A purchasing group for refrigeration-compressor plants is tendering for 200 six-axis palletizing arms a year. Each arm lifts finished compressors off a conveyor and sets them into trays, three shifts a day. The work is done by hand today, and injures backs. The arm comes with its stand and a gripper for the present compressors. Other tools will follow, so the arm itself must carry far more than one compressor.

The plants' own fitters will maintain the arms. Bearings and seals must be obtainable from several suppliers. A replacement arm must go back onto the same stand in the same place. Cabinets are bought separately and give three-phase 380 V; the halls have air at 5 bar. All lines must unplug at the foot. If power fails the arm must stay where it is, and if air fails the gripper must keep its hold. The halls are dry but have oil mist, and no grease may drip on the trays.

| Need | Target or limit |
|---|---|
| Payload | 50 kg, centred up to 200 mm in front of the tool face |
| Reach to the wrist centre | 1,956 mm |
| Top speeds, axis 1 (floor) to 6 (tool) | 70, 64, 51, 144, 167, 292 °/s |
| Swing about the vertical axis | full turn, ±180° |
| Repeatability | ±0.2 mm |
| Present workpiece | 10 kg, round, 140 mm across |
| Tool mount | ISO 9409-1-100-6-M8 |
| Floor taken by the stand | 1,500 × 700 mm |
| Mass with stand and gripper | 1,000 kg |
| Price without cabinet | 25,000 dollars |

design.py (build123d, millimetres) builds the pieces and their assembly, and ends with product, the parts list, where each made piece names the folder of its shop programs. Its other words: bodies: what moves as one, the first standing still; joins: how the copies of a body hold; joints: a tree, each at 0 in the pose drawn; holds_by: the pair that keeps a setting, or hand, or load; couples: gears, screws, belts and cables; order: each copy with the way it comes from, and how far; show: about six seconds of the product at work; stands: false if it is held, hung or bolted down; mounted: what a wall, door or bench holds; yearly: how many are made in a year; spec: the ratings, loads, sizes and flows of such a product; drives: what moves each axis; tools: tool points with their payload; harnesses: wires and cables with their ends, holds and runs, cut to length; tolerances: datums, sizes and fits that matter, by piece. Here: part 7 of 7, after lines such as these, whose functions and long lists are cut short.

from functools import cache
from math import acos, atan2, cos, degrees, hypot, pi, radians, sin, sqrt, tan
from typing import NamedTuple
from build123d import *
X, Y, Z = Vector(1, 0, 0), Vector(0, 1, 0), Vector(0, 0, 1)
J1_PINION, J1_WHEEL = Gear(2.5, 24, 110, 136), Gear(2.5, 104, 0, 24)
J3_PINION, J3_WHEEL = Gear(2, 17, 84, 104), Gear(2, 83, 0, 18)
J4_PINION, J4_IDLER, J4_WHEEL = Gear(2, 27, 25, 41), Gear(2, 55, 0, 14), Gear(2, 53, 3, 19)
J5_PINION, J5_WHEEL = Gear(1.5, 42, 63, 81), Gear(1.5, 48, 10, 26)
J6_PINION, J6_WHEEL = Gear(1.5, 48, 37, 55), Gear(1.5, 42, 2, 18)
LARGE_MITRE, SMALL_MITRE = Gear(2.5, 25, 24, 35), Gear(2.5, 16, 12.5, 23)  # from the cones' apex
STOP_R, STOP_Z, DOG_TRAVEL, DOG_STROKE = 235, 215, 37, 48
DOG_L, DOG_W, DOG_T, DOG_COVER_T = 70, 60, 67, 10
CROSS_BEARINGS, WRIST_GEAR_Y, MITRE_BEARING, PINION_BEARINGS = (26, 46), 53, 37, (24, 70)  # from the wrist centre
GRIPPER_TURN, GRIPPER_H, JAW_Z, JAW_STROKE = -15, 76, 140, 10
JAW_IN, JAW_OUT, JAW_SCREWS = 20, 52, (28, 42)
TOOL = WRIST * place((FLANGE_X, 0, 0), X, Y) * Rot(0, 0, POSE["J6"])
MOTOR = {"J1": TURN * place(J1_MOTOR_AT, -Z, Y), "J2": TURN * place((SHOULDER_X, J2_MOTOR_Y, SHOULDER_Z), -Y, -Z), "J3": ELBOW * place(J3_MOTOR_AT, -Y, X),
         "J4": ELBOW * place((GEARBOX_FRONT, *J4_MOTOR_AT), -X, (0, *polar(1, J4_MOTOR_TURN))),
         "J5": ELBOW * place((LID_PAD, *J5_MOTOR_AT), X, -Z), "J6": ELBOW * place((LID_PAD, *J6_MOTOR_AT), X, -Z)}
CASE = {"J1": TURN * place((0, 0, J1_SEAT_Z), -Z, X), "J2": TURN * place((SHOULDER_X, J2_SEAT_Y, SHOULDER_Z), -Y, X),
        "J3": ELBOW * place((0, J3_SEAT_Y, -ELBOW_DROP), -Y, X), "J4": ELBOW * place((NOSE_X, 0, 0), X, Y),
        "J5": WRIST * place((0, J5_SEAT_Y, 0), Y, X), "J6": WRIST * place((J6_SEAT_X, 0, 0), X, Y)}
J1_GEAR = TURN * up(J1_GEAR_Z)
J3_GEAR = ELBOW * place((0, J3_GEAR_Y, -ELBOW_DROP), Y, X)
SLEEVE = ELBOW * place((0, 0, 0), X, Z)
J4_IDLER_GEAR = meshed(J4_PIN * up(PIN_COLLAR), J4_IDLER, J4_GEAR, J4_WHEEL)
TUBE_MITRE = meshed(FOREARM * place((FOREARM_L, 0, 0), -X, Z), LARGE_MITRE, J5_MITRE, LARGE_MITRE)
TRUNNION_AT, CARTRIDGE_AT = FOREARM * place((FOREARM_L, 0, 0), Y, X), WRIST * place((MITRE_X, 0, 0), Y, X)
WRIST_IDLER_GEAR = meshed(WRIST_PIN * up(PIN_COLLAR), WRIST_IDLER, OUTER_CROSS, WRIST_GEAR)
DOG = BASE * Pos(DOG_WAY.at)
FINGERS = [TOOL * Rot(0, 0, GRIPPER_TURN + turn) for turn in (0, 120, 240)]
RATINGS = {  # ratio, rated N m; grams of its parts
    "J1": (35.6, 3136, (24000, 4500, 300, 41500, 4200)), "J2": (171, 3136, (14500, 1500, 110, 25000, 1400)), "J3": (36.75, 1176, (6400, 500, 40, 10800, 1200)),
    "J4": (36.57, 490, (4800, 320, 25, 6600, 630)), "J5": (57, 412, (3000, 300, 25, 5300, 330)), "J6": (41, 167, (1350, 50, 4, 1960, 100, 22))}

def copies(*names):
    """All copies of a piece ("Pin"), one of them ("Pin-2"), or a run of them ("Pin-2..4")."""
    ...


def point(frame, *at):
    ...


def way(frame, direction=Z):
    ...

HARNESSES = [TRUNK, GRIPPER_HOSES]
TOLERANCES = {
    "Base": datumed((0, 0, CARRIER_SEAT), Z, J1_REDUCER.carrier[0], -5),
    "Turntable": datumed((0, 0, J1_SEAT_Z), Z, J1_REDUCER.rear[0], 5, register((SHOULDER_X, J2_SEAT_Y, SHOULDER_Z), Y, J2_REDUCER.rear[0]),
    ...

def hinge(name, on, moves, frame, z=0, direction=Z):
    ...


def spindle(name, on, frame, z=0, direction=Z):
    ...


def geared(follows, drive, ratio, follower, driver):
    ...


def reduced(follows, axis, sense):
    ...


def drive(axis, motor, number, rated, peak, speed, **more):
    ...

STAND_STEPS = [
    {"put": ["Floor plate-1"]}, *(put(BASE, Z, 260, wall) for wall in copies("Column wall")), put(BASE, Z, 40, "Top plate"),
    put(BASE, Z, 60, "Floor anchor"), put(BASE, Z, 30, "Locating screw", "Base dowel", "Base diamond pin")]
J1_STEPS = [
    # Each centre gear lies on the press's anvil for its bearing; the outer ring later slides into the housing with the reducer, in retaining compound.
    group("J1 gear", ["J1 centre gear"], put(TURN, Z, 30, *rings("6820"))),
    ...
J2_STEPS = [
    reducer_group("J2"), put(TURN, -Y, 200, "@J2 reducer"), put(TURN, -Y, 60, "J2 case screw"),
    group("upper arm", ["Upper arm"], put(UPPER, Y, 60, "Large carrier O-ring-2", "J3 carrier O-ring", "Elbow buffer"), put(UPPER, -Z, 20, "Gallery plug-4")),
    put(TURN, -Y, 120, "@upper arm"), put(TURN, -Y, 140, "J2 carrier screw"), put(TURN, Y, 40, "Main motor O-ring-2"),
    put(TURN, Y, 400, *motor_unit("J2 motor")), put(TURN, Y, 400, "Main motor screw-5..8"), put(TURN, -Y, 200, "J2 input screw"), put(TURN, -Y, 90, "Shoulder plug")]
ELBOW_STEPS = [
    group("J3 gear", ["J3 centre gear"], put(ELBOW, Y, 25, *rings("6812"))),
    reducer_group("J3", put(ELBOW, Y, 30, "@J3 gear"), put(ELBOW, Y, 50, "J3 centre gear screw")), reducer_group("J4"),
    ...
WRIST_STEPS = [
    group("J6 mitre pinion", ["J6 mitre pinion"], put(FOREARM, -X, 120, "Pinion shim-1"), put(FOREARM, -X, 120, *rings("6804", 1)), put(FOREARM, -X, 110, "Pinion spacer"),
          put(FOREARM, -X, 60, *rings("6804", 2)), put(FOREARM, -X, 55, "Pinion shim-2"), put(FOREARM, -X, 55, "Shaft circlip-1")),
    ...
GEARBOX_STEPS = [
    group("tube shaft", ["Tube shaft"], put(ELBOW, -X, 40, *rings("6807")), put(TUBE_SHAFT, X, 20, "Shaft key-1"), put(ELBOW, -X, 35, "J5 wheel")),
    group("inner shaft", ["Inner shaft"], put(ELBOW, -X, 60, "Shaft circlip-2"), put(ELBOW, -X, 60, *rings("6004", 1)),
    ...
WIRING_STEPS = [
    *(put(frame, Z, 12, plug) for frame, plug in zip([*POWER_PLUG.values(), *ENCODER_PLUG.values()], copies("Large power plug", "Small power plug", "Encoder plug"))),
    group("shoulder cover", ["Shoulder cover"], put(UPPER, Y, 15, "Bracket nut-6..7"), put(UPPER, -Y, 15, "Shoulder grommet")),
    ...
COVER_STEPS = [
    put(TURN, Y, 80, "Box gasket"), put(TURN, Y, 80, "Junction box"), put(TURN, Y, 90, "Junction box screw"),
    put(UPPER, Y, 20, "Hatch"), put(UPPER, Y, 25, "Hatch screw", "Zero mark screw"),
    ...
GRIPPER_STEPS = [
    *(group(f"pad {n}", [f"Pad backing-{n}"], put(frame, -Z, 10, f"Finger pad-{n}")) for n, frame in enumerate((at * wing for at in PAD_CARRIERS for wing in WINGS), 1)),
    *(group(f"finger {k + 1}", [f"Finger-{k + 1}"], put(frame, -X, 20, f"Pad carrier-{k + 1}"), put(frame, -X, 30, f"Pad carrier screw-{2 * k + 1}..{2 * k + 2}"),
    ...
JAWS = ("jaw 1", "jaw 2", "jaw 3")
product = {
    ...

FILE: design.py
    "joints": [
        hinge("J1", "base", "turntable", CASE["J1"], 50, -Z), hinge("J2", "turntable", "upper arm", CASE["J2"], 20, -Z),
        hinge("J3", "upper arm", "elbow", CASE["J3"]), hinge("J4", "elbow", "forearm", CASE["J4"], 10),
        hinge("J5", "forearm", "wrist", TRUNNION_AT), hinge("J6", "wrist", "flange", CASE["J6"]),
        spindle("J1 input", "turntable", J1_GEAR), spindle("J1 rotor", "turntable", MOTOR["J1"], 0, -Z), spindle("J2 rotor", "turntable", MOTOR["J2"], 0, -Z),
        spindle("J3 input", "elbow", J3_GEAR, 0, -Z), spindle("J3 rotor", "elbow", MOTOR["J3"]),
        spindle("J4 input", "elbow", SLEEVE), spindle("J4 idler", "elbow", J4_IDLER_GEAR, 7, -Z), spindle("J4 rotor", "elbow", MOTOR["J4"], 0, -Z),
        spindle("J5 input", "wrist", CASE["J5"], 10), spindle("tube shaft", "forearm", TUBE_MITRE, MITRE_BEARING + 12, -Z), spindle("J5 rotor", "elbow", MOTOR["J5"]),
        spindle("J6 input", "wrist", CASE["J6"], -7), spindle("outer cross shaft", "wrist", CARTRIDGE_AT, CROSS_BEARINGS[1]),
        spindle("wrist idler", "wrist", WRIST_IDLER_GEAR, 7), spindle("inner cross shaft", "forearm", TRUNNION_AT, CROSS_BEARINGS[1]),
        spindle("inner shaft", "forearm", TUBE_MITRE, LARGE_MITRE.start + 7, -Z), spindle("J6 rotor", "elbow", MOTOR["J6"]),
        *({"name": jaw, "type": "slide", "on": "flange", "moves": jaw, "at": point(frame, JAW_IN + 16, 0, JAW_Z - 20), "axis": way(frame, X), "range": [-JAW_STROKE, 0]}
          for jaw, frame in zip(JAWS, FINGERS)),
        {"name": "stop dog", "type": "slide", "on": "base", "moves": "stop dog", "at": point(DOG, 0, 0, DOG_T / 2), "axis": way(DOG, Y),
         "range": [-DOG_TRAVEL, DOG_TRAVEL], "holds_by": "load"},
    ],
    "couples": [
        reduced("J1 input", "J1", -1), geared("J1 rotor", "J1 input", -J1_WHEEL.teeth / J1_PINION.teeth, "J1 pinion-1", "J1 centre gear-1"),
        reduced("J2 rotor", "J2", 1),
        reduced("J3 input", "J3", -1), geared("J3 rotor", "J3 input", -J3_WHEEL.teeth / J3_PINION.teeth, "J3 pinion-1", "J3 centre gear-1"),
        reduced("J4 input", "J4", 1), geared("J4 idler", "J4 input", -J4_WHEEL.teeth / J4_IDLER.teeth, "J4 idler-1", "J4 wheel-1"),
        geared("J4 rotor", "J4 idler", -J4_IDLER.teeth / J4_PINION.teeth, "J4 pinion-1", "J4 idler-1"),
        reduced("J5 input", "J5", -1),  # counted against the wrist; against the forearm, where the mitre pair lies, it makes one turn less
        geared("tube shaft", "J5 input", 1 / RATINGS["J5"][0] - 1, "J5 mitre pinion-1", "J5 mitre wheel-1"),
        geared("J5 rotor", "tube shaft", -J5_WHEEL.teeth / J5_PINION.teeth, "J5 pinion-1", "J5 wheel-1"),
        reduced("J6 input", "J6", 1), geared("outer cross shaft", "J6 input", -1, "Cross shaft-2", "J6 mitre wheel-1"),
        geared("wrist idler", "outer cross shaft", -1, "Wrist idler-1", "Wrist gear-2"), geared("inner cross shaft", "wrist idler", -1, "Wrist gear-1", "Wrist idler-1"),
        geared("inner shaft", "inner cross shaft", 1, "J6 mitre pinion-1", "Cross shaft-1"),
        geared("J6 rotor", "inner shaft", -J6_WHEEL.teeth / J6_PINION.teeth, "J6 pinion-1", "J6 wheel-1"),
    ],
    "drives": [
        drive("J1", "J1 motor", 1, 2800, 7800, 70), drive("J2", "J2 motor", 1, 3136, 7800, 64), drive("J3", "J3 motor", 1, 1176, 2940, 51),
        drive("J4", "J4 motor", 1, 340, 850, 144), drive("J5", "Wrist motor", 1, 290, 860, 167, **{"with": "J4"}),
        drive("J6", "Wrist motor", 2, 160, 410, 292, **{"with": "J5"}),  # it turns with J4 as well
        # Rated at 5 bar, peak at 6. One piston moves all three jaws together
        *({"joint": jaw, "by": ["Gripper body-1", f"Gripper jaw-{k}"], "rated": 400, "peak": 480, "speed": 50} for k, jaw in enumerate(JAWS, 1)),
    ],
    "tools": [{"on": "Tool flange-1", "at": point(TOOL, 0, 0, 0), "payload_kg": 50}],  # the arm's rating; this gripper is for parts of about 10 kg
    "harnesses": HARNESSES,
    "tolerances": TOLERANCES,
    "order": [*STAND_STEPS, *J1_STEPS, *J2_STEPS, *ELBOW_STEPS, *WRIST_STEPS, *GEARBOX_STEPS, *WIRING_STEPS, *COVER_STEPS, *GRIPPER_STEPS],
    "show": [
        {"move": dict.fromkeys(JAWS, -JAW_STROKE), "seconds": 0.4},
        {"move": {"J2": -34, "J3": -12, "J5": 22}, "seconds": 1},
        {"move": {"J1": -50, "J4": 35, "J5": -15, "J6": 45}, "seconds": 1.2},
        {"move": {"J1": -80, "J4": 0, "J5": 22, "J6": -30}, "seconds": 0.9},
        {"move": {"J2": -4, "J3": -9, "J5": -5}, "seconds": 1},
        {"move": dict.fromkeys(JAWS, 0), "seconds": 0.4},
        {"move": {"J1": -40, "J2": -25, "J3": -5, "J5": 20, "J6": 0}, "seconds": 1},
        {"move": {"J1": 0, "J2": 0, "J3": 0, "J5": 0}, "seconds": 1},
    ],
    "stands": False,  # it works only when anchored
    "mounted": ["Floor plate-1", *copies("Floor anchor")],
    "spec": {"grams": 830000, "mates": [["Tool flange-1", "PCD 100"]]},
}
